Visited the coil works today. They test flat coils with hand-held clips, and no two operators get the same reading. They want a bench jig, worked by hand, that holds one coil and connects it to their LCR meter with two contacts on each of its two terminals. Five a year, mid-priced. A few hundred coils a shift, indoors and dry.

The coil is a flat round former, 280 mm across, 8 mm thick, about 1 kg. From its centre (x right, y away from the operator) the contact points are (-33, 137.5), (-23, 134.5), (9.5, 152) and (14.5, 142) mm. Each must be hit within 1.5 mm, with 1.5 to 4 N. The terminals, open from above, lie 1.6 mm above the coil's underside, give or take 1 mm. The terminal plate has shoulders at y = 149 and a tongue 20 mm wide and 20 long between them, centred at x = 0.75. We may locate on these.

- Coils slide in level over a tray rim 135 mm above the bench.
- The contacts must lift at least 50 mm clear and stay up when let go.
- A metal sheet under the coil would shift its reading.
- Three places round the rim must each signal that the coil is there. A coil 10 mm short of home must block the test.
- The tester gives 24 V DC, 3 W, through a ten-pole GX20 connector. The meter has four BNC sockets. Both stand behind the jig.
- Operators want to see the contacts touch. Worn contacts must change without soldering.
- Operators slam things: 200 N on the handle at either end of its movement must not tip or break the jig.
- Most benches are smooth laminate. On the few wooden ones it may be screwed down from below with M5.
- Space: 500 mm wide, 600 deep, 700 high. One person carries it, so under 8 kg.

We have the usual jig shop: saws, mills, lathes, a router, sheet work, welding and printers, with platers, moulders, foundries and catalogue suppliers outside.

---

**What the coil asks for**

The measuring forces are small. Four contacts at 4 N would be 16 N at most, and the coil weighs 10 N. The hard load is the operator: 200 N on a handle that will end up high above the bench. So the contacts decide the mechanism, and the abuse decides the frame and feet.

**Bringing four contacts down**

The contacts need more than 50 mm of lift, a straight descent and a bottom position that holds itself. A hinged lid gives the lift easily, but it needs a latch below and a prop above. A rack and pinion gives a straight stroke: about 64 mm in half a turn needs a 41 mm pinion. But 9 N of contact force on its 20 mm radius turns it back with 0.18 N m, so it needs a catch or a brake. A push-pull toggle clamp goes straight down and locks itself, and I can buy it complete. Its crank is 32 mm, so the stroke is 64 mm. It is rated to hold 5 kN, absurd for this job; I choose it for its stroke.

The lever swings 185 degrees, from 2 degrees behind upright to 3 degrees past bottom dead centre. There the contact springs press it against its stop. The closed grip leaves about 25 mm for fingers.

The raised head must not fall. Plunger and head weigh about half a kilogram, which is 0.16 N m on the crank. The lever adds about 0.25 N m when level. I specify a clamp with 0.5 N m of friction at its pivot. The margin is thin, but the grip needs only about 0.5 / 0.158 = 3 N against friction, and about 6 N where it also lifts the lever and head.

For contacts I take 3.5 mm spring probes with 6 mm of travel and 1.7 to 3.3 N. Locked, they give 2 mm on a nominal terminal: 1.7 + 1.6 x 2/6 = 2.2 N each. Each snaps into a receptacle that keeps the soldered lead, so a worn probe pulls out downward against about 12 N.

The probes sit in a clear acrylic head, 68 x 60 x 10 mm plus a fork at its rear, so the operator can look through it at the tips. Acrylic creeps under a tight screw. A steel collar therefore has a 12 mm long spigot that passes through the head and stands 2 mm out. The M8 screw clamps steel on steel, and an O-ring in the 2 mm gap holds the head up. A 2.5 mm dowel clocks it.

Three rivets in the clamp let the plunger turn a little. Each has 0.05 mm of play over 8 mm, and the farthest probe is 49 mm out: 3 x 0.05/8 x 49 = 0.9 mm. With the other play that would use up the 1.5 mm. So an 8 mm steel rod hangs from the plate that carries the clamp, 55 mm behind the plunger, and the head's fork slides on it. The fork is open to the rear and holds the head only sideways, so the rod's exact distance from the plunger does not matter.

The fork's slot is 0.1 mm wider than the rod. I allow 2 N of side pull from the leads, which bends the rod 0.04 mm: (0.1 + 0.04) x 49/55 = 0.12 mm at the farthest probe. The plunger's 0.17 mm of play in its barrel swings the head about the rod, and that probe is 99 mm from it: 0.17 x 99/55 = 0.3 mm. At a friction of 0.5 the fork drags with 1 N, or 1 x 0.032 / 0.158 = 0.2 N at the grip.

**Holding the coil and seeing it**

A metal base is ruled out by the reading, so the base is 10 mm cast acrylic, 368 x 420 mm. The coil rests on three acetal pins and an acetal nest under its terminals, all 40 mm high. The coil's centre falls inside the triangle of pins, so the nest mainly backs up the probes. Legs and feet put the base's underside at 105 mm, which puts the seat at 105 + 10 + 40 = 155 mm, above the tray.

Two blocks on the nest stand 20.5 mm apart for the 20 mm tongue, and their front faces stop the shoulders. The left one is bevelled to lead the plate in. The right one loses a corner, because a probe tip would otherwise strike it.

Inductive sensors would put a field of their own beside the coil, and microswitches would rub on every coil that slides in. I use three through-beams on plastic fibres, with their amplifiers on a rail outside the coil's edge. The beams stand about 135 mm from the coil's centre, 4 to 5 mm inside its rim. A coil about 7 mm short of home uncovers the rear left one. The upper fibre heads hang from acrylic stands 150 mm tall, which leaves about 106 mm above the seat for the coil to slide in.

**The push that tips it**

The clamp is screwed to a 10 mm aluminium plate across the front of two 30 mm slotted posts. The slots let me set the head's height once, without shims. With the lever up, the middle of the grip is 573 mm above the bench, and the operator pushes backward at both stops. I estimate the centre of mass 110 mm ahead of the rear legs. On plain pads, 65 N x 0.11 / 0.573 = 12 N would tip the jig. Resisting 200 N by weight centred 200 mm ahead of the rear pads would take 58 kg.

So the front feet are suction cups, 400 mm ahead of the rear pads. Each must hold (200 x 0.573 - 7.1) / 0.4 / 2 = about 135 N, and I buy feet rated at 250 N. That is only 1.85 times the load, and cups can leak unseen: with one gone 200 N tips the jig, and with both gone 12 N does. Only the wooden benches may take screws, so before release each front leg also needs a clamp to the bench's front edge that carries the 135 N alone. Whether it reaches past the coil tray has to be checked at the coil works. The cups are 15 mm high and the rear pads 5, so the front legs are 90 mm long and the rear ones 100. To keep the jig from sliding, the rear pads alone would need friction of 200 / (65 + 270) = 0.6, about what dry rubber gives. The cups' grip adds to that.

Each post takes 100 N x 458 mm = 46 N m at its foot, about 19 MPa in the profile. The base sees 200 x 458 / 6130 mm³ = 15 MPa averaged over its width. I estimate a peak near 36 MPa beside the posts. Cast acrylic breaks at about 70 MPa in a single pull, but slams repeated all shift can crack it at far less, so its thickness there has to be worked out for fatigue.

The post feet worry me more. The gusset brackets stand left and right of each post, because the base ends 5 mm behind it. Fore and aft, the foot screws work over only 15 mm: 46 / 0.015 = 3.1 kN, or 1.5 kN a screw. Their nuts get 1.5 N m, about 1.25 kN, which keeps the acrylic under 6 MPa below the 18 mm washers. A 200 N slam exceeds that preload and opens the joint. The base must reach about 50 mm farther back, to take a third bracket behind each post; the model has neither yet.

**Making five a year**

Nothing here pays for a tool. Posts are sawn from stock profile. The cross plate and the acrylic and acetal blocks are milled, and the base is routed. Legs, pins and collar are turned. This asks for flat faces, drilled holes and M3 to M5 threads straight into the plastic. The clamp, guide rod, brackets, probes, sensors, feet and plugs are bought.

**Leads, assembly and service**

Each pair of probe leads is tied to the head, so the stroke bends free cable and not the solder. The four leads run in a spiral wrap over the left end of the plate, hang from an anchor on its back and end in BNC plugs behind the base. The three amplifier cords take a second wrap to the ten-pole plug.

Nest, pins and stands are screwed on from below first, then legs, posts, plate and guide rod. The head goes on the clamp at the bench, and the clamp onto the plate, while the fork slides over the rod. Before the last screws are tightened, the lever is locked with the head on a 24.6 mm gauge block on the nest and the probes over a sample's terminals. Arms, fibres, leads and guards follow.

**Check against the brief**

- Contact position within 1.5 mm: met on paper. With the coil pushed home, 0.12 at the fork + 0.25 of tongue play + 0.1 at the dowel + 0.3 from the plunger's play in its barrel + 0.1 in the probes = about 0.9 mm, which leaves 0.6 mm for the setting. Without the guide rod it would be about 1.5 mm before any setting error. The result, and the fork's drag and wear, are to be tested. A coil less than 7 mm short passes the beams, and then only the meter shows the fault; a way to prove the coil home at its shoulders has still to be designed.
- Contact force: met, 2.0 to 2.5 N over the terminals' height range. Whether all operators now get the same reading is to be tested.
- Tray rim: met, seat at 155 mm.
- Lift: met, 62 mm above the terminals and 55 mm above the coil's top. Staying up: to be tested.
- No metal sheet under the coil: met. The effect of the small screws, the fibre heads, the rail and the steel plunger, collar and guide rod near the coil is to be tested.
- Presence at three places, blocking at 10 mm short: met, a beam opens at about 7 mm and its signal lets the tester block the test; the lever itself stays free. The beams do not detect a coil that lies tilted, so the proof at the shoulders must.
- 24 V, 3 W and the plugs: met, with three amplifiers at 1 W.
- Contacts visible, and changed without soldering: met. Their life at a few hundred coils a shift is to be tested.
- 200 N without tipping: missed. On paper each front foot carries 135 N of its 250 N, but on a clean, airtight top only and while both cups hold. The bench clamps that back them up have still to be worked out, their reach past the coil tray first, and the model does not have them yet. Strength: missed at the post feet, whose joint opens, and open in the base until its fatigue is worked out. After those changes, strength and sliding are to be tested, post feet first.
- Wooden benches: open until the spacers are drawn. M5 screws go into the legs. The feet come out, and a 10 mm spacer goes under each front leg; two come in the box, turned like the legs. The model does not have them yet.
- Space: met, 428 wide, about 500 deep with the hanging plugs (about 550 with the longer base), 615 high with the lever up and about 630 as it swings over.
- Mass: met as modelled, about 6.6 kg. The longer base and its two brackets add about 0.4 kg, and a thicker base would add more, so it must be checked again against the 8 kg.
- Mid price: not costed. Bought parts and shop hours must be priced before release.

design.py (build123d, millimetres) builds the pieces and their assembly, and ends with product, the parts list, where each made piece names the folder of its shop programs. Its other words: bodies: what moves as one, the first standing still; joins: how the copies of a body hold; joints: a tree, each at 0 in the pose drawn; holds_by: the pair that keeps a setting, or hand, or load; stops: copies that meet at the end of a range; loops: pins that close a linkage; followers: pushed along until they touch; springs: their two ends; cables: drawn only; order: each copy with the way it comes from, and how far; show: about six seconds of the product at work; in_place: wound, tied or threaded where it sits; carries: the load of its use; yearly: how many are made in a year; spec: the ratings, loads, sizes and flows of such a product; tools: tool points with their payload. Part 1 of 3:

FILE: design.py
"""Hand-lever coil inspection jig: a toggle clamp lowers four spring probes onto a coil that three light beams have found in place."""
import math

from build123d import *


CLEAR = {3: 3.4, 4: 4.5, 5: 5.5, 6: 6.6, 8: 9}  # ISO 273 medium
PITCH = {3: 0.5, 4: 0.7, 5: 0.8, 6: 1, 8: 1.25}
CAP_HEAD = {3: (5.5, 2.5), 4: (7, 3), 5: (8.5, 4), 6: (10, 5), 8: (13, 6)}  # ISO 4762: head, key
PAN_HEAD = {3: (5.6, 2.4), 4: (8, 3.1)}  # ISO 7045: head, height
WASHER = {3: (3.2, 7, 0.5), 4: (4.3, 9, 0.8), 5: (5.3, 10, 1), 6: (6.4, 12, 1.6), 8: (8.4, 18, 1.6)}
SPRING_WASHER = {6: (6.1, 11.8, 1.6), 8: (8.1, 14.8, 2)}  # DIN 127 B
LEAD_IN, EDGE_BREAK = 0.5, 0.3

# Base and legs
BASE_W, BASE_REAR, BASE_T, BASE_CORNER = 368, 35, 10, 3
BASE_FRONT = -385
BASE_COUNTERBORE = (9.6, 4.5)
FOOT_WASHER, FOOT_NUT = (6.4, 18, 1.6), (10, 5.2, 9.4, 7)  # ISO 7093, and ISO 7040: across flats, hexagon's height, crown, height
LEG_D, LEG_L = 20, 100
LEG_THREAD, LEG_DRILLED = 18, 21  # M5 in both ends: the lower one takes a rubber foot, or a screw through the bench
PAD_H, PAD_STUD = 5, 12
SUCTION_D, SUCTION_H = 80, 15  # the hand pushes backward at both of the lever's stops, so the front feet are suction cups
SUCTION_SEAL_D, SUCTION_LIP, SUCTION_HOLLOW, SUCTION_BACK_D, SUCTION_BACK_H = 74, 1.5, 1, 50, 8
SUCTION_TAB = (12, 3, 10)  # pulled, it lifts the lip and frees the cup

# Posts: 30 series slotted profile, slot 8
POST, POST_L, POST_X, POST_R = 30, 310, 95, 2
SLOT_W, SLOT_LIP, SLOT_DEPTH = 8, 2, 9
SLOT_ROOM, SLOT_WALL, SLOT_FLOOR = 16.5, 3, 8.5
POST_BORE = 6.8
CAP_T, CAP_EDGE, CAP_RECESS, CAP_PIN_HEAD, CAP_PIN_BORE = 4, 1, (9, 2), (8.5, 1.5), 4
CAP_LUG, CAP_PIN_L, CAP_PIN_PRESS, CAP_PIN_SLIT = (2, 8, 3), 12, 0.3, 1
NUT_W, NUT_L, NUT_T, NUT_NECK, NUT_END, NUT_BALL_D, NUT_BALL_AT = 15, 20, 5.5, 7.6, 7, 4, 8.5

# Gusset brackets
BRACKET_LEG, BRACKET_T, BRACKET_W, BRACKET_HOLE = 52, 9, 20, 43
GUSSET, WINDOW_FROM, WINDOW_TO, WINDOW_CORNER, WINDOW_R = 33, 6, 31, 15, 0.8
PORT_AT, PORT_D, PORT_OUTSIDE, PORT_MOUTH = 12.5, 4.2, 8.4, 3

# Cross plate
PLATE_W, PLATE_H, PLATE_T, PLATE_CORNER = 224, 80, 10, 4
HOLE_SQUARE = 54
HANGER_X, HANGER_THREAD, HANGER_DRILLED = -41, 6, 7.5  # the harness hangs from a tie anchor on its back

# Toggle clamp, bought complete. Its body: heights from the middle of its foot, depths from the foot's back
FOOT_W, FOOT_H, FOOT_T, FOOT_R = 74, 76, 9.5, 6
SEAT_T, SEAT_FROM, SEAT_R = 7, 16, 2
AXIS_DEPTH, PIVOT_H, EAR_R = 50, 73, 12
SPINE_W, SPINE_FRONT, SPINE_ROOT, SPINE_NECK, CROWN_DEPTH, SPINE_EDGE = 18, 37, 34, 15.5, 26, 2
BARREL_TOP, BARREL_L, BARREL_END_D, BARREL_D, BARREL_WEB = -37, 55, 30, 35, 5
BORE_D, FORK_W, FORK_FLOOR, FORK_L = 20, 9.4, 35.3, 39
DISC_BORE, DISC_D, DISC_T = 8.2, 16, 0.6  # DIN 2093 B 16, 1.05 high when free: 410 N on each side of the lever brake it with 0.5 N m
DRAFT, CAST_FILLET = 1.5, 3

# Lever, links and rivets
LEVER_T, LEVER_R, CRANK, LEVER_FLARE = 8, 13, 32, 5.5
LEVER_L, HANDLE_OFFSET, HANDLE_W, SHANK_W, SHANK_ANGLE, SHANK_R = 185, 63, 18, 22, 50, 15  # the closed grip leaves 25 mm for fingers
GRIP_L, GRIP_WALL = 80, 2.5
LINK_L, LINK_W, LINK_T, LINK_BOW, LINK_ANGLE, LINK_R = 65, 19, 4, 10.5, 50, 3
LINK_KNEE_FLAT, LINK_PIN_FLAT, LINK_GAP = 9, 11, 8.4
PIN_D, PIN_PLAY, SHANK_D, SHANK_PLAY = 8, 0.05, 6, 0.04
RIVET_HEAD_D, RIVET_HEAD_H, RIVET_RIM, RIVET_CROWN = 12.5, 3.5, 1, 5

# Plunger and head
PLUNGER_L, PLUNGER_PLAY, TONGUE_D, TONGUE_L, TONGUE_END = 141, 0.06, 16, 27, 8
PLUNGER_THREAD, PLUNGER_DRILLED = 30, 34
DOWEL_D, DOWEL_L, DOWEL_AT, DOWEL_PRESS, DOWEL_PLAY, DOWEL_SLOT = 2.5, 16, 9.5, 0.02, 0.03, 0.4  # clocks the head on its collar by the flanks of a short radial slot
COLLAR_D, COLLAR_H, COLLAR_FLANGE_D, COLLAR_FLANGE_H = 26, 10, 28, 1.5
HEAD_LEFT, HEAD_W, HEAD_REAR, HEAD_DEPTH, HEAD_T, HEAD_CORNER = -44, 68, 14, 60, 10, 6
HEAD_BORE, SPIGOT_PLAY, SPIGOT_L = 12, 0.05, 12  # the collar's spigot stands out of the head and takes the screw's force
CUSHION_CORD = 2.5  # an O-ring on the spigot, squeezed by the screw's washer, holds the acrylic against the collar's flange
TIE_HOLE, LEFT_TIE_HOLE, RIGHT_TIE_HOLE = 3.4, (-38, -2), (16, 6)  # each pair of leads is tied to the head
GUIDE_X, GUIDE_D, GUIDE_L, GUIDE_STUD, GUIDE_FLATS = 4, 8, 148, 10, (7, 8)  # a rod under the cross plate keeps the head from turning; flats: across, length
GUIDE_THREAD, GUIDE_DRILLED = 12, 15
YOKE_W, YOKE_L, YOKE_SLOT, YOKE_PLAY = 20, 60, 14, 0.1  # the head's fork on that rod; its length counts from the plunger's axis
PROBES = [(-33, -36.5), (-23, -39.5), (9.5, -22), (14.5, -32)]  # from the plunger's axis

# Spring probes; heights from the head's top
SLEEVE_D, SLEEVE_L, SLEEVE_FLANGE_D, SLEEVE_FLANGE_H = 5, 24, 7, 4
GLUE_PLAY, GLUE_GROOVES, GLUE_GROOVE_D, GLUE_GROOVE_W = 0.1, (-4, -8), 4.6, 2
SLEEVE_BORE, CATCH_W, CATCH_L, CATCH_SLIT, CATCH_PRELOAD = 3.55, 1.6, 9, 0.3, 0.04  # the probe slides in, and two sprung catches hold it by its groove with about 12 N
TERMINAL_D, TERMINAL_TOP, CUP_AT, CUP_DROOP = 4.2, 16, 12.5, 20
CUP_L, CUP_BORE, CUP_DEPTH = 8, 1.2, 4
PROBE_D, TIP_AT, TIP_D, TIP_L = 3.5, -35, 5.5, 4
PROBE_TOP, PROBE_BORE, PROBE_ROOF, CRIMP_D, CRIMP_TOP, CRIMP_L, PROBE_RING = 10.5, 2.8, 10, 2.1, -11, 1.5, (4.4, 0.5)
GROOVE_W, GROOVE_DEPTH = 1, 0.3
STEM_D, NECK_D, TAIL_L, BALL_D, PROBE_TRAVEL = 2.74, 1.9, 3, 2.5, 6
PROBE_SPRING_D, PROBE_WIRE = 2.5, 0.3
WORK_H, PROBE_SET = 1.6, 2  # the coil's terminals lie this high on the nest, and the locked probes give this much on them

# Nest, its blocks and the rest pins
NEST_AT, NEST_W, NEST_DEPTH, NEST_H = (-2, -85.5), 70, 45, 40
NOTCH_X, NOTCH_W, NOTCH_IN, NOTCH_DEPTH = -2.5, 19, 11, 10
NEST_SCREWS = 44
BLOCK, BLOCK_H, BLOCK_X, BLOCK_BEVEL, BLOCK_CUT = 22, 10, (-18.5, 24), 5, (10, 11)
BLOCK_SCREWS, BLOCK_SCREW_Y, COUNTERBORE = 11, 5, (7.5, 4.5)
REST_D, REST_H, REST_R = 20, NEST_H, 7
RESTS = [(-86, -161), (119, -218),
         (-55, -345)]
BLIND_THREAD, BLIND_DRILLED = 13, 16  # M4 holes in the plastics

# Sensor stands: place, heading, reach of the arm, and the side on which the fibre comes down
SHORT_REACH, LONG_REACH = 55, 124
STANDS = [((-142, -107), -45, SHORT_REACH, -1), ((-163, -229), -56, LONG_REACH, -1), ((162, -179), -120, SHORT_REACH, 1)]
LOWER_HEADINGS = [-40, 85, 0]  # where each lower fibre leaves
STAND_W, UPRIGHT_T, UPRIGHT_H, STAND_SCREWS = 20, 15, 150, 12
ARM_T, ARM_NOSE = 8, 7
GUARD_L, GUARD_H, GUARD_T, GUARD_ROOM, GUARD_SCREWS = 58, 17, 2.5, 20.2, (-40, -18)
HOLDER_BACK, HOLDER_FOOT, HOLDER_SCREW, HOLDER_H, HOLDER_SHELF, HOLDER_NOSE = -28, -11, -17, 12, 5, 5.5
FIBRE_D, FIBRE_HEX, FIBRE_HEX_H, FIBRE_THREAD, BOOT_D, BOOT_END = 2.2, 7, 5, 12, 3, 10
THIN_NUT_H = 2

# Rail (IEC 60715 top hat 35 x 7.5) and amplifiers
RAIL_AT, RAIL_L, RAIL_W, RAIL_HAT, RAIL_H, RAIL_T = (113, -85), 100, 35, 27, 7.5, 1
RAIL_SLOT, RAIL_SLOT_PITCH, RAIL_SCREWS = (25, 4.5), 35, (-45, 38)
AMP_X, AMP_W, AMP_FRONT, AMP_REAR, AMP_H, AMP_SKIRT, AMP_HOOK = 114, 10, -38, 33, 22, 3.5, 0.6
AMP_PORTS, AMP_CORD_Z, PORT_DEPTH = (7, 13), 6.5, 2
COVER_H, COVER_WALL, COVER_NOSE, COVER_FRONT, COVER_REAR, COVER_SEAM = 6, 0.8, 4, -28, 28, 0.3

# Tie anchors and harness
MOUNT_W, MOUNT_T, MOUNT_R = 19, 1, 1
ANCHOR_W, ANCHOR_SCREW, ANCHOR_ASIDE, ANCHOR_T, BRIDGE_W, BRIDGE_END, TUNNEL = 9, 13, 6, 3, 6, 5, (3.2, 1.4)
TIE_W, TIE_T, TIE_HEAD = 2.5, 1, (4.5, 3.5, 4.5)
UPRIGHT_TIES, ARM_TIE, FIBRE_ASIDE = (25, 125), 29, 7
LEAD_D, CORD_D, LAY_GAP = 2.8, 3, 0.1
WRAP_D, WRAP_WALL, WRAP_PITCH, WRAP_GAP = 10, 0.7, 13, 1
MARKER_D, MARKER_L, MARKER_AT, RING_D, RING_L = 4, 34, (21, 60, 19), 3.4, 3
SHRINK_D, SHRINK_FROM, SHRINK_L = 4, 3, 20
BNC_STEPS, BNC_BORE, BNC_PIN, BNC_SLOT, BNC_PITCH, BNC_FAN = ((5, 11), (10, 17), (14.5, 30)), (9.8, 8), 1.35, 2.2, 15, 30  # steps: diameter, end
PLUG_STEPS, PLUG_DOME, PLUG_SADDLE, PLUG_SCREWS, PLUG_TILT = ((13, 8), (21, 27), (23, 38)), 3.5, (30, 3, 6), 23, 30
PLUG_POLES, PLUG_SOCKET, PLUG_KEY = ((6, 8), (2, 2)), (1.5, 8), 2  # rings of poles: radius, count

# Worked out from the sizes above
BASE_Z = PAD_H + LEG_L
FRONT_LEG_L = BASE_Z - SUCTION_H
DECK_Z = BASE_Z + BASE_T
LOCKED_TIP_Z = DECK_Z + NEST_H + WORK_H - PROBE_SET
AXIS_Y, PIVOT_Z = -PLATE_T - AXIS_DEPTH, LOCKED_TIP_Z - TIP_AT + COLLAR_H + PLUNGER_L - TONGUE_END + LINK_L + CRANK
PLATE_Z = PIVOT_Z - PIVOT_H
FLOOR_BACK = AXIS_DEPTH - FORK_FLOOR
OPEN_LEAN = math.degrees(math.acos(LEVER_R / math.hypot(FLOOR_BACK, EAR_R)) - math.atan2(EAR_R, FLOOR_BACK)) - LEVER_FLARE
OVER_CENTRE = math.degrees(math.asin((FLOOR_BACK - LEVER_R) / CRANK))
SWING = OPEN_LEAN + 180 + OVER_CENTRE
KNEE_Y, KNEE_Z = AXIS_Y + CRANK * math.sin(math.radians(OPEN_LEAN)), PIVOT_Z + CRANK * math.cos(math.radians(OPEN_LEAN))
LINK_LEAN = math.degrees(math.asin((KNEE_Y - AXIS_Y) / LINK_L))
PIN_Z = KNEE_Z - LINK_L * math.cos(math.radians(LINK_LEAN))
PLUNGER_Z = PIN_Z + TONGUE_END - PLUNGER_L
HEAD_Z = PLUNGER_Z - COLLAR_H
ARM_Z = DECK_Z + UPRIGHT_H
TOP_FIBRE_Z = ARM_Z + ARM_T + FIBRE_HEX_H / 2
SHELF_Z = DECK_Z + HOLDER_H - HOLDER_SHELF
GUARD_MIDDLE = (GUARD_ROOM - STAND_W) / 2
RAIL_Z = DECK_Z + RAIL_H
SPRING_SEAT, GROOVE_AT = CRIMP_TOP + TAIL_L + BALL_D, CRIMP_TOP - CRIMP_L / 2
FIBRE_LAY, LEAD_LAY, CORD_LAY = FIBRE_D + LAY_GAP, LEAD_D + LAY_GAP, CORD_D + LAY_GAP
FIBRE_BEHIND = -UPRIGHT_T / 2 - FIBRE_LAY / 2
BUNDLE_H = BASE_T + ANCHOR_T + FIBRE_LAY + LAY_GAP
CORD_BUNDLE = 2.2 * CORD_LAY
TIE_SEAT = math.sqrt(TIE_HOLE ** 2 - TIE_W ** 2) / 2
BASE_AT, HEAD_AT = Vector(0, 0, BASE_Z), Vector(0, AXIS_Y, HEAD_Z)

ON = (Align.CENTER, Align.CENTER, Align.MIN)
UNDER = (Align.CENTER, Align.CENTER, Align.MAX)


def way(heading, rise=0):
    """The unit vector at a heading from +X, rising by an angle."""
    return Vector(math.cos(math.radians(rise)), 0, math.sin(math.radians(rise))).rotate(Axis.Z, heading)


def fair(*points, tangents=None):
    """A smooth run through points, with its directions at both ends if they are set."""
    return Edge.make_spline(list(points), tangents, scale=False)


def laid(*points, tangents=None):
    """A fair run whose heights count from the base's underside."""
    return fair(*[BASE_AT + point for point in points], tangents=tangents)


# Fibre runs: three pairs meet at the first anchor, make one coil round the amplifiers and fan out to them
MEET, MEET_HEADING, CROSSING, CROSSING_HEADING = (-3, -216), 35, (89, -175), 5
COIL_TIES = [(172, -86, 24), (88, -45, 33), (53, -89, 23)]
PAIR_TIES = [(0, (-91, -185, 14)), (0, (-43, -217, 14)), (1, (-36, -262, 14)), (2, (110, -259, 14))]
PAIR_RUNS = [laid(PAIR_TIES[0][1], (-68, -205, 14), PAIR_TIES[1][1], (-22, -220, 15), tangents=(way(-45), way(0))),
             laid((-60, -301, 14), PAIR_TIES[2][1], (-21, -236, 15), tangents=(way(55), way(55))),
             laid(PAIR_TIES[3][1], (95, -272, 14), (60, -295, 14), (20, -297, 14), (-9, -274, 14), (-16, -249, 14), (-14, -235, 15), tangents=(way(-138), way(72)))]
FEED_RUN = laid((*MEET, BUNDLE_H), (19, -202, 19), (49, -186, 17), (*CROSSING, BUNDLE_H), tangents=(way(MEET_HEADING), way(CROSSING_HEADING)))
COIL_RUN = laid((*CROSSING, BUNDLE_H), (130, -159, 16), (158, -128, 18), COIL_TIES[0], (162, -57, 28), (132, -43, 34), COIL_TIES[1], (65, -64, 27), COIL_TIES[2],
                  (52, -122, 20), (63, -158, 21), (*CROSSING, BUNDLE_H + 2 * FIBRE_LAY), tangents=(way(CROSSING_HEADING), way(CROSSING_HEADING)))
FAN_RUN, FAN_SPREAD = laid((111, -173, 26), (121, -159, 27), tangents=(way(20), way(92))), 1.8

# Both wrapped harnesses arch over the plate's left end, are tied to its back, and hang behind the base until they are plugged in
PLUMB = way(0, -90)
INNER_HANG, OUTER_HANG = [(HANGER_X, ANCHOR_T + k * (WRAP_D + LAY_GAP) - WRAP_D / 2, PLATE_Z - BASE_Z) for k in (1, 2)]
# The four probe leads share the inner wrap
MOUTH_WAY, TAIL_AT, TAIL_WAY = way(125, 20), (-48, 21, 153), way(110, -80)
INNER_RUN = Wire([laid((-60, 20, 72), (-70, 32, 80), (-82, 37, 96), (-118, 35, 156), (-134, 21, 195), (-142, 6, 232), (-136, -4, 266), (-122, -7, 287), (-103, -6, 299), (-82, -6, 302),
                       (-65, 0, 299), (-52, 7, 290), (-43, 8, 272), INNER_HANG, tangents=(MOUTH_WAY, PLUMB)),
                  laid(INNER_HANG, (-45, 14, 200), TAIL_AT, tangents=(PLUMB, TAIL_WAY))])
LEAD_RUN = Wire([*INNER_RUN.edges(), laid(TAIL_AT, (-50, 29, 88), (-47, 36, 58), (-42, 48, 26), tangents=(TAIL_WAY, way(80, -80)))])
# The three amplifier cords make a bight over the right edge, are tied to a mount, and run along the rear in the outer wrap
SUPPLY_TIE, EXIT, EXIT_HEADING, TRUNK_AT, TRUNK_WAY = (134, -14, 26), (173, -8, BASE_T + MOUNT_T + ANCHOR_T + CORD_BUNDLE / 2 + LAY_GAP), 95, (167, 26, 18), way(110)
SUPPLY_RUN = laid(SUPPLY_TIE, (146, -17, 39), (157, -36, 52), (170, -54, 48), (180, -50, 31), (177, -29, 20), EXIT, tangents=(way(25, 35), way(EXIT_HEADING)))
PLUG_AT = (-64, 53, PLUG_STEPS[-1][1] * math.cos(math.radians(PLUG_TILT)) + PLUG_STEPS[-1][0] / 2 * math.sin(math.radians(PLUG_TILT)) - BASE_Z)
DROP_AT = (-62, 61, 42)
OUTER_RUN = Wire([laid(TRUNK_AT, (153, 46, 20), (133, 58, 18), (80, 67, 18), (43, 64, 21), (0, 54, 36), (-24, 50, 48), (-57, 48, 74), (-80, 50, 99), (-102, 50, 130), (-121, 46, 163), (-133, 36, 198),
                       (-141, 24, 236), (-140, 11, 265), (-128, 1, 293), (-110, -5, 308), (-82, -6, 314), (-57, -1, 308), (-39, 12, 290), (-39, 18, 270), OUTER_HANG, tangents=(TRUNK_WAY, PLUMB)),
                  laid(OUTER_HANG, (-40, 32, 172), (-47, 45, 126), DROP_AT, tangents=(PLUMB, PLUMB))])
CORD_RUN = Wire([SUPPLY_RUN, laid(EXIT, TRUNK_AT, tangents=(way(EXIT_HEADING), TRUNK_WAY)), *OUTER_RUN.edges(), laid(DROP_AT, (-65, 55, 0), (-65, 48, -40), PLUG_AT, tangents=(PLUMB, way(90, PLUG_TILT - 90)))])
# On the head, from the plunger's axis and the head's top: the left pair loops to a tie on the left edge, the right pair is tied down at the right edge
LEAD_HEADINGS = [143, 127, 66, 73]
LEFT_LOOPS = [[(-64, -15, 3), (-77, -16, 1), (-83, -28, -1), (-77, -41, -2), (-65, -44, -3), (-54, -36, -3), (-47, -20, -3)],
              [(-50, -10, 2), (-66, -6, 0), (-83, -11, -2), (-90, -27, -4), (-82, -44, -5), (-67, -47, -6), (-54, -37, -7), (-47, -20, -7)]]
LEFT_GRIP, RIGHT_GRIP = (HEAD_LEFT - LEAD_LAY / 2, LEFT_TIE_HOLE[1], -HEAD_T / 2), (HEAD_LEFT + HEAD_W - LEAD_LAY, RIGHT_TIE_HOLE[1], LEAD_LAY / 2 + LAY_GAP)
LEFT_RUN = fair(HEAD_AT + LEFT_GRIP, HEAD_AT + (-46, 10, -7), tangents=(way(90), way(100, -20)))
RIGHT_RUN = fair(*[HEAD_AT + point for point in ((21, 17, 3), (12, 28, 4), (-4, 29, 3), (-18, 28, -2))], tangents=(way(100, 8), way(165, -35)))
# The bare stretches from there to the wrap's mouth take up the stroke
GATHER_RUN = laid((-51, -4, 73), (-54, 10, 70), INNER_RUN @ 0 - BASE_AT, tangents=(way(92, -30), MOUTH_WAY))


def station(run, point):
    """The level cross-section of a run at one of its points: x to the left, y up, z along."""
    along = run.tangent_at(run.param_at_point(point))
    return Plane(point, x_dir=Vector(0, 0, 1).cross(along), z_dir=along)


def sections(run, step, level=True):
    """Cross-sections along a run, about a step apart: level, or carried along without twist."""
    count, planes = max(round(run.length / step), 1), []
    for k in range(count + 1):
        along = run % (k / count)
        across = Vector(0, 0, 1).cross(along) if level or not planes else planes[-1].y_dir.cross(along)
        planes.append(Plane(run @ (k / count), x_dir=across if across.length > 1e-3 else (1, 0, 0), z_dir=along))
    return planes


def strand(planes, x, y, body="frame"):
    """One cable of a bundle, at x, y in each cross-section."""
    return [[body, plane.from_local_coords((x, y, 0)), plane.z_dir] for plane in planes]


STAND_PLACES = [Pos(*at) * Rot(0, 0, heading) for at, heading, _, _ in STANDS]
BEAM_PLACES = [place * Pos(stand[2], 0) for place, stand in zip(STAND_PLACES, STANDS)]
POST_PLACES = [Pos(side * POST_X, POST / 2, DECK_Z) for side in (-1, 1)]
BRACKET_PLACES = [place * Rot(0, 0, turn) * Pos(POST / 2, 0) for place in POST_PLACES for turn in (180, 0)]
ANCHOR_PLACES = [Pos(*at, DECK_Z) * Rot(0, 0, heading) for at, heading in ((MEET, MEET_HEADING), (CROSSING, CROSSING_HEADING + 180))]
ANCHOR_EYE = (ANCHOR_SCREW, -ANCHOR_ASIDE)
HANGER_PLACE = Pos(HANGER_X, 0) * Rot(180, 0, 0) * Rot(0, 0, 90)  # on the cross plate


def spots(places, points):
    """Where the points of each place lie in plan."""
    return [tuple((place * Pos(*point)).position)[:2] for place in places for point in points]


def pair(x, spacing):
    return [(x, -spacing / 2), (x, spacing / 2)]


def square(width, height):
    return [(x * width / 2, y * height / 2) for x, y in ((-1, -1), (-1, 1), (1, 1), (1, -1))]


NEST_HOLES = [(-NEST_SCREWS / 2, 0), (NEST_SCREWS / 2, 0)]
BLOCK_HOLES = [(-BLOCK_SCREWS / 2, BLOCK_SCREW_Y), (BLOCK_SCREWS / 2, BLOCK_SCREW_Y)]
BLOCK_PLACES = [Pos(x, (NEST_DEPTH - BLOCK) / 2) for x in BLOCK_X]
HANGER_HOLE = spots([HANGER_PLACE], [ANCHOR_EYE])[0]
BASE_LEGS = spots([Pos(0, (BASE_REAR + BASE_FRONT) / 2)], square(BASE_W - LEG_D, BASE_REAR - BASE_FRONT - LEG_D))
FRONT_LEGS, REAR_LEGS = BASE_LEGS[::3], BASE_LEGS[1:3]
BASE_NUTS = spots(BRACKET_PLACES, [(BRACKET_HOLE, 0)])
BASE_SUNK = spots(STAND_PLACES, pair(0, STAND_SCREWS)) + spots(BEAM_PLACES, pair(HOLDER_SCREW, STAND_SCREWS)) + spots([Pos(*NEST_AT)], NEST_HOLES) + RESTS
BASE_TAPPED = {3: spots(ANCHOR_PLACES, [ANCHOR_EYE]), 4: spots([Pos(*RAIL_AT)], [(x, 0) for x in RAIL_SCREWS])}


def blind_hole(d=4, depth=BLIND_THREAD, drilled=BLIND_DRILLED):
    """What a drill with a 118 degree point, and then a tap of diameter d, take out below z = 0."""
    core = round(d - PITCH[d], 1)
    with BuildPart() as hole:
        with BuildSketch(Plane.XZ):
            Polygon((0, 0), (0, -drilled - 0.3 * core), (core / 2, -drilled), (core / 2, -depth), (d / 2, -depth), (d / 2, 0), align=None)
        revolve(axis=Axis.Z)
    return hole.part


# ---------------------------------------------------------------- frame

def base_outline():
    with BuildSketch() as outline:
        with Locations((0, (BASE_REAR + BASE_FRONT) / 2)):
            Rectangle(BASE_W, BASE_REAR - BASE_FRONT)
        chamfer(outline.vertices(), BASE_CORNER)
    return outline.sketch


def make_base():
    with BuildPart() as base:
        extrude(base_outline(), BASE_T)
        with Locations(Plane.XY.offset(BASE_T)):
            for d, points in (*BASE_TAPPED.items(), (CLEAR[6], BASE_NUTS), (CLEAR[5], BASE_LEGS)):
                with Locations(*points):
                    Hole(d / 2)
        with Locations(*[Pos(*point) * Rot(180, 0, 0) for point in BASE_SUNK]):
            CounterBoreHole(CLEAR[4] / 2, BASE_COUNTERBORE[0] / 2, BASE_COUNTERBORE[1])
    return base.part


def tapped_leg(length):
    with BuildPart() as leg:
        Cylinder(LEG_D / 2, length, align=ON)
        chamfer(leg.edges().filter_by(GeomType.CIRCLE), LEAD_IN)
        for end in (Pos(0, 0, length), Rot(180, 0, 0)):
            add(end * blind_hole(5, LEG_THREAD, LEG_DRILLED), mode=Mode.SUBTRACT)
    return leg.part


def make_leg():
    return tapped_leg(LEG_L)


def make_front_leg():
    return tapped_leg(FRONT_LEG_L)


def make_leg_pad():
    with BuildPart() as pad:
        Cylinder(LEG_D / 2, PAD_H, align=UNDER)
        Cylinder(5 / 2, PAD_STUD, align=ON)
        chamfer(pad.edges().group_by(Axis.Z)[-1], LEAD_IN)
    return pad.part


def make_suction_foot():
    """Pressed down until its middle bears on the bench, which sets the base level."""
    with BuildPart() as foot:
        with BuildSketch(Plane.XZ):
            Polygon((0, 0), (LEG_D / 2, 0), (LEG_D / 2, SUCTION_HOLLOW), (SUCTION_BACK_D / 2, SUCTION_HOLLOW), (SUCTION_SEAL_D / 2, 0), (SUCTION_D / 2, 0), (SUCTION_D / 2, SUCTION_LIP),
                    (SUCTION_BACK_D / 2, SUCTION_BACK_H), (LEG_D / 2, SUCTION_BACK_H), (LEG_D / 2, SUCTION_H), (0, SUCTION_H), align=None)
        revolve(axis=Axis.Z)
        with Locations((0, -SUCTION_SEAL_D / 2, SUCTION_LIP)):
            Box(*SUCTION_TAB, align=ON)
        with Locations((0, 0, SUCTION_H)):
            Cylinder(5 / 2, PAD_STUD, align=ON)
        chamfer(foot.edges().group_by(Axis.Z)[-1], LEAD_IN)
    return foot.part


def post_section():
    face, lip = POST / 2, POST / 2 - SLOT_LIP
    half = [(face, SLOT_W / 2), (lip, SLOT_W / 2), (lip, SLOT_ROOM / 2), (lip - SLOT_WALL, SLOT_ROOM / 2), (face - SLOT_DEPTH, SLOT_FLOOR / 2)]
    with BuildSketch() as section:
        RectangleRounded(POST, POST, POST_R)
        with PolarLocations(0, 4):
            Polygon(*half, *[(x, -y) for x, y in reversed(half)], align=None, mode=Mode.SUBTRACT)
        Circle(POST_BORE / 2, mode=Mode.SUBTRACT)
    return section.sketch


def make_post():
    with BuildPart() as post:
        extrude(post_section(), POST_L)
    return post.part


def make_post_cap():
    """Four lugs enter the slots; a pin pushed into the post's core holds it down."""
    with BuildPart() as cap:
        with BuildSketch():
            RectangleRounded(POST, POST, POST_R)
        extrude(amount=CAP_T)
        fillet(cap.edges().group_by(Axis.Z)[-1], CAP_EDGE)
        with PolarLocations(POST / 2 - SLOT_DEPTH + LAY_GAP, 4):
            Box(*CAP_LUG, align=(Align.MIN, Align.CENTER, Align.MAX))
        with Locations((0, 0, CAP_T)):
            CounterBoreHole(POST_BORE / 2, CAP_RECESS[0] / 2, CAP_RECESS[1])
    return cap.part


def make_cap_pin():
    """Its split shank flares toward the tip, and springs against the post's core."""
    with BuildPart() as pin:
        Cylinder(CAP_PIN_HEAD[0] / 2, CAP_PIN_HEAD[1], align=ON)
        Cone((POST_BORE + CAP_PIN_PRESS) / 2, (POST_BORE - CAP_PIN_PRESS) / 2, CAP_PIN_L, align=UNDER)
        ends = pin.edges().group_by(Axis.Z)
        chamfer(ends[0] + ends[-1], LEAD_IN)
        Hole(CAP_PIN_BORE / 2)
        Box(CAP_PIN_SLIT, CAP_PIN_HEAD[0], CAP_PIN_L, align=UNDER, mode=Mode.SUBTRACT)
    return pin.part


def bracket_section():
    with BuildSketch() as window:
        Polygon((WINDOW_CORNER, WINDOW_FROM), (WINDOW_TO, WINDOW_FROM), (WINDOW_FROM, WINDOW_TO), (WINDOW_FROM, WINDOW_CORNER), align=None)
        fillet(window.vertices(), WINDOW_R)
        with Locations((PORT_AT, PORT_AT)):
            Circle(PORT_OUTSIDE / 2, mode=Mode.SUBTRACT)
            Circle(PORT_D / 2)
            Rectangle(PORT_OUTSIDE / 2 + 1, PORT_MOUTH, rotation=45, align=(Align.MIN, Align.CENTER))
    with BuildSketch() as section:
        Polygon((0, 0), (BRACKET_LEG, 0), (BRACKET_LEG, BRACKET_T), (GUSSET, BRACKET_T), (BRACKET_T, GUSSET), (BRACKET_T, BRACKET_LEG), (0, BRACKET_LEG), align=None)
        fillet(section.vertices(), LEAD_IN)
        add(window.sketch, mode=Mode.SUBTRACT)
    return section.sketch


def make_bracket():
    with BuildPart() as bracket:
        extrude(bracket_section(), BRACKET_W / 2, both=True)
        with Locations(Pos(BRACKET_HOLE, 0) * Rot(90, 0, 0), Pos(0, BRACKET_HOLE) * Rot(0, 90, 0)):
            Hole(CLEAR[6] / 2)
    return bracket.part


def plate_outline():
    with BuildSketch() as outline:
        Rectangle(PLATE_W, PLATE_H)
        chamfer(outline.vertices(), PLATE_CORNER)
    return outline.sketch


def make_cross_plate():
    with BuildPart() as plate:
        extrude(plate_outline(), PLATE_T)
        chamfer(plate.edges().group_by(Axis.Z)[-1], LEAD_IN)
        with GridLocations(2 * POST_X, HOLE_SQUARE, 2, 2):
            Hole(CLEAR[6] / 2)
        with GridLocations(HOLE_SQUARE, HOLE_SQUARE, 2, 2):
            Hole(8 / 2)
        add(Pos(*HANGER_HOLE) * Rot(180, 0, 0) * blind_hole(3, HANGER_THREAD, HANGER_DRILLED), mode=Mode.SUBTRACT)
        add(Pos(GUIDE_X, -PLATE_H / 2, PLATE_T / 2) * Rot(90, 0, 0) * blind_hole(6, GUIDE_THREAD, GUIDE_DRILLED), mode=Mode.SUBTRACT)
    return plate.part


def make_guide_rod():
    """Its stud screws up into the cross plate's lower edge; the flats at its foot take a spanner."""
    across, flats = GUIDE_FLATS
    with BuildPart() as rod:
        Cylinder(GUIDE_D / 2, GUIDE_L, align=UNDER)
        chamfer(rod.edges().group_by(Axis.Z)[0], EDGE_BREAK)
        with Locations(*[Rot(0, 0, turn) * Pos(0, across / 2, -GUIDE_L) for turn in (0, 180)]):
            Box(2 * GUIDE_D, GUIDE_D, flats, align=(Align.CENTER, Align.MIN, Align.MIN), mode=Mode.SUBTRACT)
        Cylinder(6 / 2, GUIDE_STUD, align=ON)
        chamfer(rod.edges().group_by(Axis.Z)[-1], LEAD_IN)
    return rod.part


# ---------------------------------------------------------------- toggle clamp

def clamp_casting():
    """The body before its holes, lying on its foot: y runs toward the lever."""
    barrel_end, crown = BARREL_TOP - BARREL_L, PIVOT_H + EAR_R
    with BuildPart() as foot:
        with BuildSketch(Plane.YZ):
            with Locations((0, -1)):
                Rectangle(FOOT_H, FOOT_T + 1, align=(Align.CENTER, Align.MIN))
        extrude(amount=FOOT_W / 2, taper=DRAFT)
        fillet(foot.edges().group_by(Axis.X)[-1].filter_by(Axis.Z), FOOT_R)
    with BuildPart() as barrel:
        with BuildSketch(Plane.XY.offset(AXIS_DEPTH)):
            with BuildLine():
                ThreePointArc((BARREL_END_D / 2, barrel_end), (BARREL_D / 2, BARREL_TOP - BARREL_L / 2), (BARREL_END_D / 2, BARREL_TOP))
                dome = BARREL_END_D / 2 * math.tan(math.radians(DRAFT))
                Polyline((BARREL_END_D / 2, BARREL_TOP), (0, BARREL_TOP + dome), (0, barrel_end), (BARREL_END_D / 2, barrel_end))
            make_face()
        revolve(axis=Axis((0, 0, AXIS_DEPTH), (0, 1, 0)))
    with BuildPart() as casting:
        with BuildSketch(Plane.YZ) as spine:
            with BuildLine():
                Polyline((PIVOT_H - EAR_R, AXIS_DEPTH), (PIVOT_H - EAR_R, SPINE_FRONT), (barrel_end + BARREL_WEB, SPINE_FRONT), (barrel_end + BARREL_WEB, CROWN_DEPTH),
                         (-SPINE_ROOT, SPINE_NECK), (-SPINE_ROOT, 0), (SPINE_ROOT, 0), (SPINE_ROOT, SPINE_NECK), (crown, CROWN_DEPTH), (crown, AXIS_DEPTH))
                CenterArc((PIVOT_H, AXIS_DEPTH), EAR_R, 0, 180)
            make_face()
            with Locations((barrel_end + BARREL_WEB, SPINE_FRONT)):
                Rectangle(BARREL_L - 2 * BARREL_WEB, AXIS_DEPTH - SPINE_FRONT, align=(Align.MIN, Align.MIN))
            fillet(spine.vertices().filter_by_position(Axis.Y, CROWN_DEPTH - 1, CROWN_DEPTH + 1), FOOT_R)
            fillet(spine.vertices().filter_by_position(Axis.Y, SPINE_NECK - 1, SPINE_NECK + 1), CAST_FILLET)
            fillet(spine.vertices().sort_by_distance((PIVOT_H - EAR_R, SPINE_FRONT))[0], CAST_FILLET)
        extrude(amount=SPINE_W / 2, taper=DRAFT)
        fillet(casting.edges().group_by(Axis.X)[-1], SPINE_EDGE)
        add(foot.part)
        fillet([edge for edge in casting.edges(Select.NEW) if edge.center().X > 0.1], CAST_FILLET)
        mirror(about=Plane.YZ)
        add(barrel.part)
    return casting.part


def make_clamp_body():
    with BuildPart() as body:
        add(clamp_casting())
        split(bisect_by=Plane.XY)
        with BuildSketch(Plane.XZ):  # flat seats for the washers
            with Locations((0, SEAT_T)), GridLocations(2 * SEAT_FROM + FOOT_W, 0, 2, 1):
                RectangleRounded(FOOT_W, FOOT_T, SEAT_R, align=(Align.CENTER, Align.MIN))
        extrude(amount=FOOT_H, both=True, mode=Mode.SUBTRACT)
        with GridLocations(HOLE_SQUARE, HOLE_SQUARE, 2, 2):
            Hole(CLEAR[8] / 2)
        with BuildSketch(Plane.XY.offset(AXIS_DEPTH)):
            r, top, end = BORE_D / 2, BARREL_TOP + 1, BARREL_TOP - BARREL_L
            Polygon((0, top), (0, end), (r + LEAD_IN, end), (r, end + LEAD_IN), (r, top), align=None)
        revolve(axis=Axis((0, 0, AXIS_DEPTH), (0, 1, 0)), mode=Mode.SUBTRACT)
        with BuildSketch(Plane.XY.offset(FORK_FLOOR)):  # the fork's floor stops the lever at both ends of its swing
            SlotCenterPoint((0, PIVOT_H), (0, PIVOT_H - FORK_L), FORK_W)
        extrude(amount=AXIS_DEPTH, mode=Mode.SUBTRACT)
        with Locations(Pos(0, PIVOT_H, AXIS_DEPTH) * Rot(0, -90, 0)):
            Hole(SHANK_D / 2)
            Cylinder(PIN_D / 2, SPINE_W, align=ON, mode=Mode.SUBTRACT)
    return body.part


def lever_outline():
    """Pivot at the origin, knee on +X, handle cranked toward +Y."""
    shank, flare = math.radians(SHANK_ANGLE), math.radians(LEVER_FLARE)
    heel = Vector(-LEVER_R * math.sin(flare), LEVER_R * math.cos(flare))
    shin = Vector(CRANK + LEVER_R * math.sin(shank), -LEVER_R * math.cos(shank))
    calf = shin + way(SHANK_ANGLE + 90) * SHANK_W
    hollow = heel + way(LEVER_FLARE) * ((calf - heel).cross(way(SHANK_ANGLE)).Z / math.sin(shank - flare))
    near, far = HANDLE_OFFSET - HANDLE_W / 2, HANDLE_OFFSET + HANDLE_W / 2
    inner, outer = (start + way(SHANK_ANGLE) * ((y - start.Y) / math.sin(shank)) for start, y in ((shin, near), (calf, far)))
    with BuildSketch() as outline:
        with BuildLine():
            CenterArc((0, 0), LEVER_R, 90 + LEVER_FLARE, 180 - LEVER_FLARE)
            Line((0, -LEVER_R), (CRANK, -LEVER_R))
            CenterArc((CRANK, 0), LEVER_R, -90, SHANK_ANGLE)
            Polyline(shin, inner, (LEVER_L, near), (LEVER_L, far), outer, hollow, heel)
        make_face()
        for corner, radius in ((hollow, SHANK_R), (inner, SHANK_R), (outer, 2 * SHANK_R)):
            fillet(outline.vertices().sort_by_distance(corner)[0], radius)
        fillet(outline.vertices().group_by(Axis.X)[-1], HANDLE_W / 3)
    return outline.sketch


def make_lever():
    with BuildPart() as lever:
        extrude(lever_outline(), LEVER_T / 2, both=True)
        with Locations((0, 0), (CRANK, 0)):
            Hole(PIN_D / 2)
    return lever.part


def make_grip():
    with BuildPart() as grip:
        with BuildSketch() as side:
            with Locations((-GRIP_L, 0)):
                Rectangle(GRIP_L + GRIP_WALL, HANDLE_W + 2 * GRIP_WALL, align=(Align.MIN, Align.CENTER))
            fillet(side.vertices().group_by(Axis.X)[-1], HANDLE_W / 3 + GRIP_WALL)
        extrude(amount=LEVER_T / 2 + GRIP_WALL, both=True)
        fillet([edge for edge in grip.edges() if abs(edge.center().Z) > 1 and edge.center().X > 1 - GRIP_L], 1.6 * GRIP_WALL)
        with BuildSketch() as pocket:
            Rectangle(GRIP_L, HANDLE_W, align=(Align.MAX, Align.CENTER))
            fillet(pocket.vertices().group_by(Axis.X)[-1], HANDLE_W / 3)
        extrude(amount=LEVER_T / 2, both=True, mode=Mode.SUBTRACT)
    return grip.part


def link_line():
    """The middle of the link's thickness, from the knee's end to the plunger's."""
    run, low, high = LINK_BOW / math.tan(math.radians(LINK_ANGLE)), LINK_T / 2, LINK_T / 2 + LINK_BOW
    return [(-LINK_W / 2, low), (LINK_KNEE_FLAT, low), (LINK_KNEE_FLAT + run, high), (LINK_L - LINK_PIN_FLAT - run, high), (LINK_L - LINK_PIN_FLAT, low), (LINK_L + LINK_W / 2, low)]


def make_link():
    with BuildPart() as link:
        with BuildLine(Plane.XZ) as middle:
            FilletPolyline(*link_line(), radius=LINK_R + LINK_T / 2)
        with BuildSketch(Plane.YZ.offset(-LINK_W / 2)):
            Rectangle(LINK_W + 2, LINK_T, align=(Align.CENTER, Align.MIN))
        sweep(path=middle.line)
        with BuildSketch():
            SlotCenterPoint((LINK_L / 2, 0), (LINK_L, 0), LINK_W)
        extrude(amount=2 * LINK_BOW, both=True, mode=Mode.INTERSECT)
        with Locations((0, 0), (LINK_L, 0)):
            Hole(SHANK_D / 2)
    return link.part


def rivet_head(z):
    """Half the section of a rivet's head that bears at z."""
    r, up = RIVET_HEAD_D / 2, math.copysign(1, z)
    with BuildSketch() as section:
        with BuildLine():
            Polyline((r, z + up * RIVET_RIM), (r, z), (0, z), (0, z + up * RIVET_HEAD_H), (RIVET_CROWN / 2, z + up * RIVET_HEAD_H))
            TangentArc((RIVET_CROWN / 2, z + up * RIVET_HEAD_H), (r, z + up * RIVET_RIM), tangent=(1, 0))
        make_face()
    return section.sketch


def rivet(journal, grip):
    """A journal between two heights on a thinner shank, with a head at each end of the grip."""
    with BuildPart() as part:
        Cylinder((SHANK_D - SHANK_PLAY) / 2, grip)
        with Locations((0, 0, journal[0])):
            Cylinder((PIN_D - PIN_PLAY) / 2, journal[1] - journal[0], align=ON)
        for z in (-grip / 2, grip / 2):
            revolve(Plane.XZ * rivet_head(z), Axis.Z)
    return part.part


def make_pivot_rivet():
    return rivet((-FORK_W / 2, SPINE_W / 2), SPINE_W)


def make_link_rivet():
    return rivet((-LINK_GAP / 2, LINK_GAP / 2), LINK_GAP + 2 * LINK_T)


def make_friction_washer():  # a disc spring, squeezed between the lever and an ear
    lever, ear = LEVER_T / 2, FORK_W / 2
    with BuildPart() as washer:
        with BuildSketch(Plane.XZ):
            Polygon((DISC_BORE / 2, lever), (DISC_D / 2, ear - DISC_T), (DISC_D / 2, ear), (DISC_BORE / 2, lever + DISC_T), align=None)
        revolve(axis=Axis.Z)
    return washer.part


def make_plunger():
    with BuildPart() as plunger:
        with BuildSketch(Plane.YZ):
            SlotCenterPoint((0, PLUNGER_L - TONGUE_L), (0, PLUNGER_L - TONGUE_END), 2 * TONGUE_END + 0.1)
        extrude(amount=LEVER_T / 2, both=True)
        Cylinder(TONGUE_D / 2, PLUNGER_L, align=ON, mode=Mode.INTERSECT)
        shaft = Cylinder((BORE_D - PLUNGER_PLAY) / 2, PLUNGER_L - TONGUE_L, align=ON, mode=Mode.PRIVATE)
        add(shaft.solid().chamfer(LEAD_IN, None, shaft.edges().filter_by(GeomType.CIRCLE)))
        with Locations(Pos(0, 0, PLUNGER_L - TONGUE_END) * Rot(0, 90, 0)):
            Hole(PIN_D / 2)
        add(Rot(180, 0, 0) * blind_hole(8, PLUNGER_THREAD, PLUNGER_DRILLED), mode=Mode.SUBTRACT)
    return plunger.part


# ---------------------------------------------------------------- probe head

def make_collar():
    with BuildPart() as collar:
        Cylinder(COLLAR_D / 2, COLLAR_H, align=ON)
        chamfer(collar.edges().group_by(Axis.Z)[-1], LEAD_IN)
        Cylinder(COLLAR_FLANGE_D / 2, COLLAR_FLANGE_H, align=ON)
        Cylinder((HEAD_BORE - SPIGOT_PLAY) / 2, SPIGOT_L, align=UNDER)
        chamfer(collar.edges().group_by(Axis.Z)[0], EDGE_BREAK)
        Hole(WASHER[8][0] / 2)
        with Locations((0, -DOWEL_AT)):
            Hole((DOWEL_D - DOWEL_PRESS) / 2)
    return collar.part


def head_outline():
    with BuildSketch() as outline:
        with Locations((HEAD_LEFT, HEAD_REAR)):
            Rectangle(HEAD_W, HEAD_DEPTH, align=(Align.MIN, Align.MAX))
        chamfer(outline.vertices(), HEAD_CORNER)
        with Locations((GUIDE_X, 0)):  # the fork on the guide rod, open to the rear
            Rectangle(YOKE_W, YOKE_L, align=(Align.CENTER, Align.MIN))
        with Locations((GUIDE_X, YOKE_L)):
            SlotOverall(2 * YOKE_SLOT, GUIDE_D + YOKE_PLAY, rotation=90, mode=Mode.SUBTRACT)
    return outline.sketch


def dowel_slot():
    with BuildSketch() as slot:
        with Locations((0, -DOWEL_AT)):
            SlotCenterToCenter(DOWEL_SLOT, DOWEL_D + DOWEL_PLAY, rotation=90)
    return slot.sketch


def make_probe_head():
    with BuildPart() as head:
        extrude(head_outline(), -HEAD_T)
        CounterSinkHole(HEAD_BORE / 2, HEAD_BORE / 2 + LEAD_IN, counter_sink_angle=90)
        with Locations(LEFT_TIE_HOLE, RIGHT_TIE_HOLE):
            Hole(TIE_HOLE / 2)
        extrude(dowel_slot(), -HEAD_T, mode=Mode.SUBTRACT)
        with Locations(*PROBES):
            CounterSinkHole(SLEEVE_D / 2, SLEEVE_D / 2 + EDGE_BREAK, counter_sink_angle=90)
    return head.part


def make_head_o_ring():
    with BuildPart() as ring:
        Torus((HEAD_BORE + CUSHION_CORD) / 2, CUSHION_CORD / 2)
    return ring.part


def probe_groove(outside, preload=0):
    """The ring that fills the barrel's rolled groove, out to a diameter. Its flanks slope 30 degrees, so that a catch rides out of it both ways."""
    r, low, high = PROBE_D / 2 - preload, GROOVE_AT - GROOVE_W / 2, GROOVE_AT + GROOVE_W / 2
    with BuildPart() as ring:
        with BuildSketch(Plane.XZ):
            Polygon((r - GROOVE_DEPTH, GROOVE_AT), (r, low), (outside / 2, low), (outside / 2, high), (r, high), align=None)
        revolve(axis=Axis.Z)
    return ring.part


def make_probe_sleeve():
    """The receptacle stays in the head with its lead; a worn probe is pulled out downward."""
    outside = SLEEVE_D - GLUE_PLAY
    with BuildPart() as sleeve:
        add(probe_groove(GLUE_GROOVE_D, CATCH_PRELOAD))  # the catches' pips
        Box(SLEEVE_D, CATCH_W, SLEEVE_L, align=UNDER, mode=Mode.INTERSECT)
        add(Pos(0, 0, -SLEEVE_L) * make_ring(SLEEVE_BORE, outside, SLEEVE_L))
        add(make_ring(SLEEVE_BORE, SLEEVE_FLANGE_D, SLEEVE_FLANGE_H))
        ends = sleeve.edges().group_by(Axis.Z)
        chamfer([end.sort_by(SortBy.RADIUS)[-1] for end in (ends[0], ends[-1])], EDGE_BREAK)
        for z in GLUE_GROOVES:  # they key the epoxy
            add(Pos(0, 0, z) * make_ring(GLUE_GROOVE_D, SLEEVE_D, GLUE_GROOVE_W), mode=Mode.SUBTRACT)
        with BuildSketch(Plane.YZ):  # a slit round each catch
            with Locations((0, GROOVE_AT - CATCH_L)):
                Rectangle(CATCH_W + 2 * CATCH_SLIT, CATCH_L + GROOVE_W + CATCH_SLIT, align=(Align.CENTER, Align.MIN))
                Rectangle(CATCH_W, CATCH_L + GROOVE_W, align=(Align.CENTER, Align.MIN), mode=Mode.SUBTRACT)
        extrude(amount=SLEEVE_D, both=True, mode=Mode.SUBTRACT)
    return sleeve.part


def make_probe_terminal():
    """The receptacle's copper end, with a solder cup toward +X; the shrink sleeve grips both cup and lead."""
    with BuildPart() as terminal:
        with Locations((0, 0, SLEEVE_FLANGE_H)):
            Cylinder(TERMINAL_D / 2, TERMINAL_TOP - SLEEVE_FLANGE_H, align=ON)
        fillet(terminal.edges().group_by(Axis.Z)[-1], 1)
        with Locations(Pos(0, 0, CUP_AT) * Rot(0, 90 + CUP_DROOP, 0) * Pos(0, 0, CUP_L)):
            Cylinder(LEAD_LAY / 2, CUP_L, align=UNDER)
            Cylinder(CUP_BORE / 2, CUP_DEPTH, align=UNDER, mode=Mode.SUBTRACT)
        Cylinder(SLEEVE_BORE / 2, PROBE_TOP + LEAD_IN, align=ON, mode=Mode.SUBTRACT)
    return terminal.part


def make_probe_barrel():
    with BuildPart() as barrel:
        with Locations((0, 0, -SLEEVE_L)):
            Cylinder(PROBE_D / 2, SLEEVE_L + PROBE_TOP, align=ON)
            Cylinder(PROBE_RING[0] / 2, PROBE_RING[1], align=UNDER)
        chamfer(barrel.edges().group_by(Axis.Z)[-1], EDGE_BREAK)
        with Locations((0, 0, PROBE_ROOF)):
            Cylinder(PROBE_BORE / 2, PROBE_ROOF - TIP_AT, align=UNDER, mode=Mode.SUBTRACT)
        with BuildSketch(Plane.XY.offset(CRIMP_TOP)):  # the rolled crimp that traps the plunger
            Circle(PROBE_BORE / 2)
            Circle(CRIMP_D / 2, mode=Mode.SUBTRACT)
        extrude(amount=-CRIMP_L)
        add(probe_groove(SLEEVE_D), mode=Mode.SUBTRACT)
    return barrel.part


def make_probe_plunger():
    with BuildPart() as plunger:
        with Locations((0, 0, TIP_AT)):
            Cylinder(TIP_D / 2, TIP_L, align=ON)
            chamfer(plunger.edges().filter_by(GeomType.CIRCLE), LEAD_IN)
            Cylinder(STEM_D / 2, CRIMP_TOP - CRIMP_L - PROBE_TRAVEL - TIP_AT, align=ON)
            Cylinder(NECK_D / 2, CRIMP_TOP - TIP_AT, align=ON)
        with Locations((0, 0, CRIMP_TOP)):
            Cylinder(STEM_D / 2, TAIL_L, align=ON)
        with Locations(*[Pos(0, 0, TIP_AT) * Rot(0, 0, turn) for turn in (0, 90)]), GridLocations(TIP_D / 4, 0, 3, 1):  # serrations
            Box(TIP_D / 7, TIP_D + 1, TIP_D / 7, rotation=(0, 45, 0), mode=Mode.SUBTRACT)
    return plunger.part


def make_probe_ball():
    with BuildPart() as ball:
        Sphere(BALL_D / 2, align=ON)
    return ball.part


def make_ring(bore, outside, length):
    """A washer, a sleeve, or the room that a coil spring takes."""
    with BuildPart() as ring:
        Cylinder(outside / 2, length, align=ON)
        Hole(bore / 2)
    return ring.part


# ---------------------------------------------------------------- nest

def notch_outline():
    with BuildSketch() as outline:
        with Locations((NOTCH_X, -NEST_DEPTH / 2)):
            SlotOverall(2 * NOTCH_IN, NOTCH_W, rotation=90)
    return outline.sketch

def make_nest():
    with BuildPart() as nest:
        Box(NEST_W, NEST_DEPTH, NEST_H, align=ON)
        extrude(Pos(0, 0, NEST_H) * notch_outline(), -NOTCH_DEPTH, mode=Mode.SUBTRACT)
        for point in spots(BLOCK_PLACES, BLOCK_HOLES):
            add(Pos(*point, NEST_H) * blind_hole(), mode=Mode.SUBTRACT)
        for point in NEST_HOLES:
            add(Pos(*point) * Rot(180, 0, 0) * blind_hole(), mode=Mode.SUBTRACT)
    return nest.part


def block_outline(cut):
    with BuildSketch() as outline:
        Rectangle(BLOCK, BLOCK)
        if cut:  # clears the right-hand probes
            with Locations((-BLOCK / 2, -BLOCK / 2)):
                Polygon((0, 0), (BLOCK_CUT[0], 0), (0, BLOCK_CUT[1]), align=None, mode=Mode.SUBTRACT)
    return outline.sketch


def nest_block(cut):
    with BuildPart() as block:
        extrude(block_outline(cut), BLOCK_H)
        if not cut:  # leads the terminal plate in
            chamfer(block.edges().group_by(Axis.Z)[-1].sort_by(Axis.Y)[0], BLOCK_BEVEL)
        with Locations((0, 0, BLOCK_H)), Locations(*BLOCK_HOLES):
            CounterBoreHole(CLEAR[4] / 2, COUNTERBORE[0] / 2, COUNTERBORE[1])
    return block.part


def make_left_block():
    return nest_block(cut=False)


def make_right_block():
    return nest_block(cut=True)


def make_rest_pin():
    with BuildPart() as pin:
        Cylinder(REST_D / 2, REST_H, align=ON)
        fillet(pin.edges().group_by(Axis.Z)[-1], REST_R)
        chamfer(pin.edges().group_by(Axis.Z)[0], LEAD_IN)
        add(Rot(180, 0, 0) * blind_hole(), mode=Mode.SUBTRACT)
    return pin.part


# ---------------------------------------------------------------- sensor stands

def make_upright():
    with BuildPart() as upright:
        Box(UPRIGHT_H, STAND_W, UPRIGHT_T, align=(Align.MIN, Align.CENTER, Align.CENTER))
        for end in (Pos(UPRIGHT_H, 0) * Rot(0, 90, 0), Rot(0, -90, 0)):
            for point in pair(0, STAND_SCREWS):
                add(end * Pos(*point) * blind_hole(), mode=Mode.SUBTRACT)
    return upright.part


def arm(reach):
    with BuildPart() as part:
        with Locations((-UPRIGHT_T / 2, 0)):
            Box(UPRIGHT_T / 2 + reach + ARM_NOSE, STAND_W, ARM_T, align=(Align.MIN, Align.CENTER, Align.MIN))
        with Locations(*pair(0, STAND_SCREWS), (reach, 0)):
            Hole(CLEAR[4] / 2)
        with Locations(*[Pos(reach + x, 0, ARM_T / 2) * Rot(90, 0, 0) for x in GUARD_SCREWS]):
            Hole(3 / 2)
    return part.part


def make_short_arm():
    return arm(SHORT_REACH)


def make_long_arm():
    return arm(LONG_REACH)


def make_head_guard():
    """A channel that roofs the upper fibre head; the beam is its z axis."""
    with BuildPart() as guard:
        with BuildSketch(Plane.YZ.offset(ARM_NOSE)):
            with Locations((GUARD_MIDDLE, 0)):
                Rectangle(GUARD_ROOM + 2 * GUARD_T, GUARD_H, align=(Align.CENTER, Align.MIN))
                Rectangle(GUARD_ROOM, GUARD_H - GUARD_T, align=(Align.CENTER, Align.MIN), mode=Mode.SUBTRACT)
        extrude(amount=-GUARD_L)
        with Locations(*[Pos(x, 0, ARM_T / 2) * Rot(90, 0, 0) for x in GUARD_SCREWS]):
            Cylinder(CLEAR[3] / 2, STAND_W, align=ON, mode=Mode.SUBTRACT)
    return guard.part


def holder_outline():
    corner = Vector(HOLDER_FOOT, STAND_W / 2)
    angle = math.degrees(math.atan2(corner.Y, corner.X) - math.acos(HOLDER_NOSE / corner.length))
    with BuildSketch() as outline:
        with BuildLine():
            nose = CenterArc((0, 0), HOLDER_NOSE, -angle, 2 * angle)
            Polyline(nose @ 1, corner, (HOLDER_BACK, corner.Y), (HOLDER_BACK, -corner.Y), (HOLDER_FOOT, -corner.Y), nose @ 0)
        make_face()
    return outline.sketch


def make_lower_holder():
    with BuildPart() as holder:
        extrude(holder_outline(), HOLDER_H, dir=(0, 0, 1))
        with Locations((HOLDER_FOOT, 0)):
            Box(STAND_W, STAND_W, HOLDER_H - HOLDER_SHELF, align=(Align.MIN, Align.CENTER, Align.MIN), mode=Mode.SUBTRACT)
        Hole(CLEAR[4] / 2)
        with Locations(*pair(HOLDER_SCREW, STAND_SCREWS)):
            Hole(4 / 2)
    return holder.part


def make_fibre_head():
    """Right-angle head: the beam leaves its M4 nose downward, the fibre toward +X."""
    with BuildPart() as head:
        with BuildSketch():
            RegularPolygon(FIBRE_HEX / 2, 6, major_radius=False, rotation=30)
        extrude(amount=FIBRE_HEX_H)
        Cylinder(4 / 2, FIBRE_THREAD, align=UNDER)
        chamfer(head.edges().group_by(Axis.Z)[0] + head.edges().group_by(Axis.Z)[-1], EDGE_BREAK)
        with Locations(Pos(0, 0, FIBRE_HEX_H / 2) * Rot(0, 90, 0)):
            Cylinder(BOOT_D / 2, BOOT_END, align=ON)
        with Locations((0, 0, -FIBRE_THREAD)):
            Hole(FIBRE_D / 2, EDGE_BREAK)
    return head.part


# ---------------------------------------------------------------- rail, amplifiers and harness

def rail_section():
    half = [(RAIL_HAT / 2, 0), (RAIL_HAT / 2, RAIL_H - RAIL_T), (RAIL_W / 2, RAIL_H - RAIL_T), (RAIL_W / 2, RAIL_H), (RAIL_HAT / 2 - RAIL_T, RAIL_H), (RAIL_HAT / 2 - RAIL_T, RAIL_T)]
    with BuildSketch() as section:
        Polygon(*half, *[(-y, z) for y, z in reversed(half)], align=None)
    return section.sketch


def make_rail():
    with BuildPart() as rail:
        extrude(Plane.YZ * rail_section(), RAIL_L / 2, both=True)
        with BuildSketch():
            with GridLocations(RAIL_SLOT_PITCH, 0, 3, 1):
                SlotOverall(*RAIL_SLOT)
        extrude(amount=RAIL_T, mode=Mode.SUBTRACT)
    return rail.part


def amplifier_top():
    with BuildPart() as top:
        with Locations((0, (AMP_REAR + AMP_FRONT) / 2)):
            Box(AMP_W - 0.1, AMP_REAR - AMP_FRONT, COVER_H, align=ON)
        fillet(top.edges().filter_by(Axis.X).group_by(Axis.Z)[-1], COVER_NOSE)
        fillet([edge for edge in top.edges() if abs(edge.center().X) > 1 and edge.center().Z > 0.1], 1.5 * COVER_WALL)
    return top.part


def cover_room(seam):
    with BuildPart() as room:
        with Locations((0, (COVER_REAR + COVER_FRONT) / 2)):
            Box(2 * AMP_W, COVER_REAR - COVER_FRONT + 2 * seam, 4 * COVER_H)
    return room.part
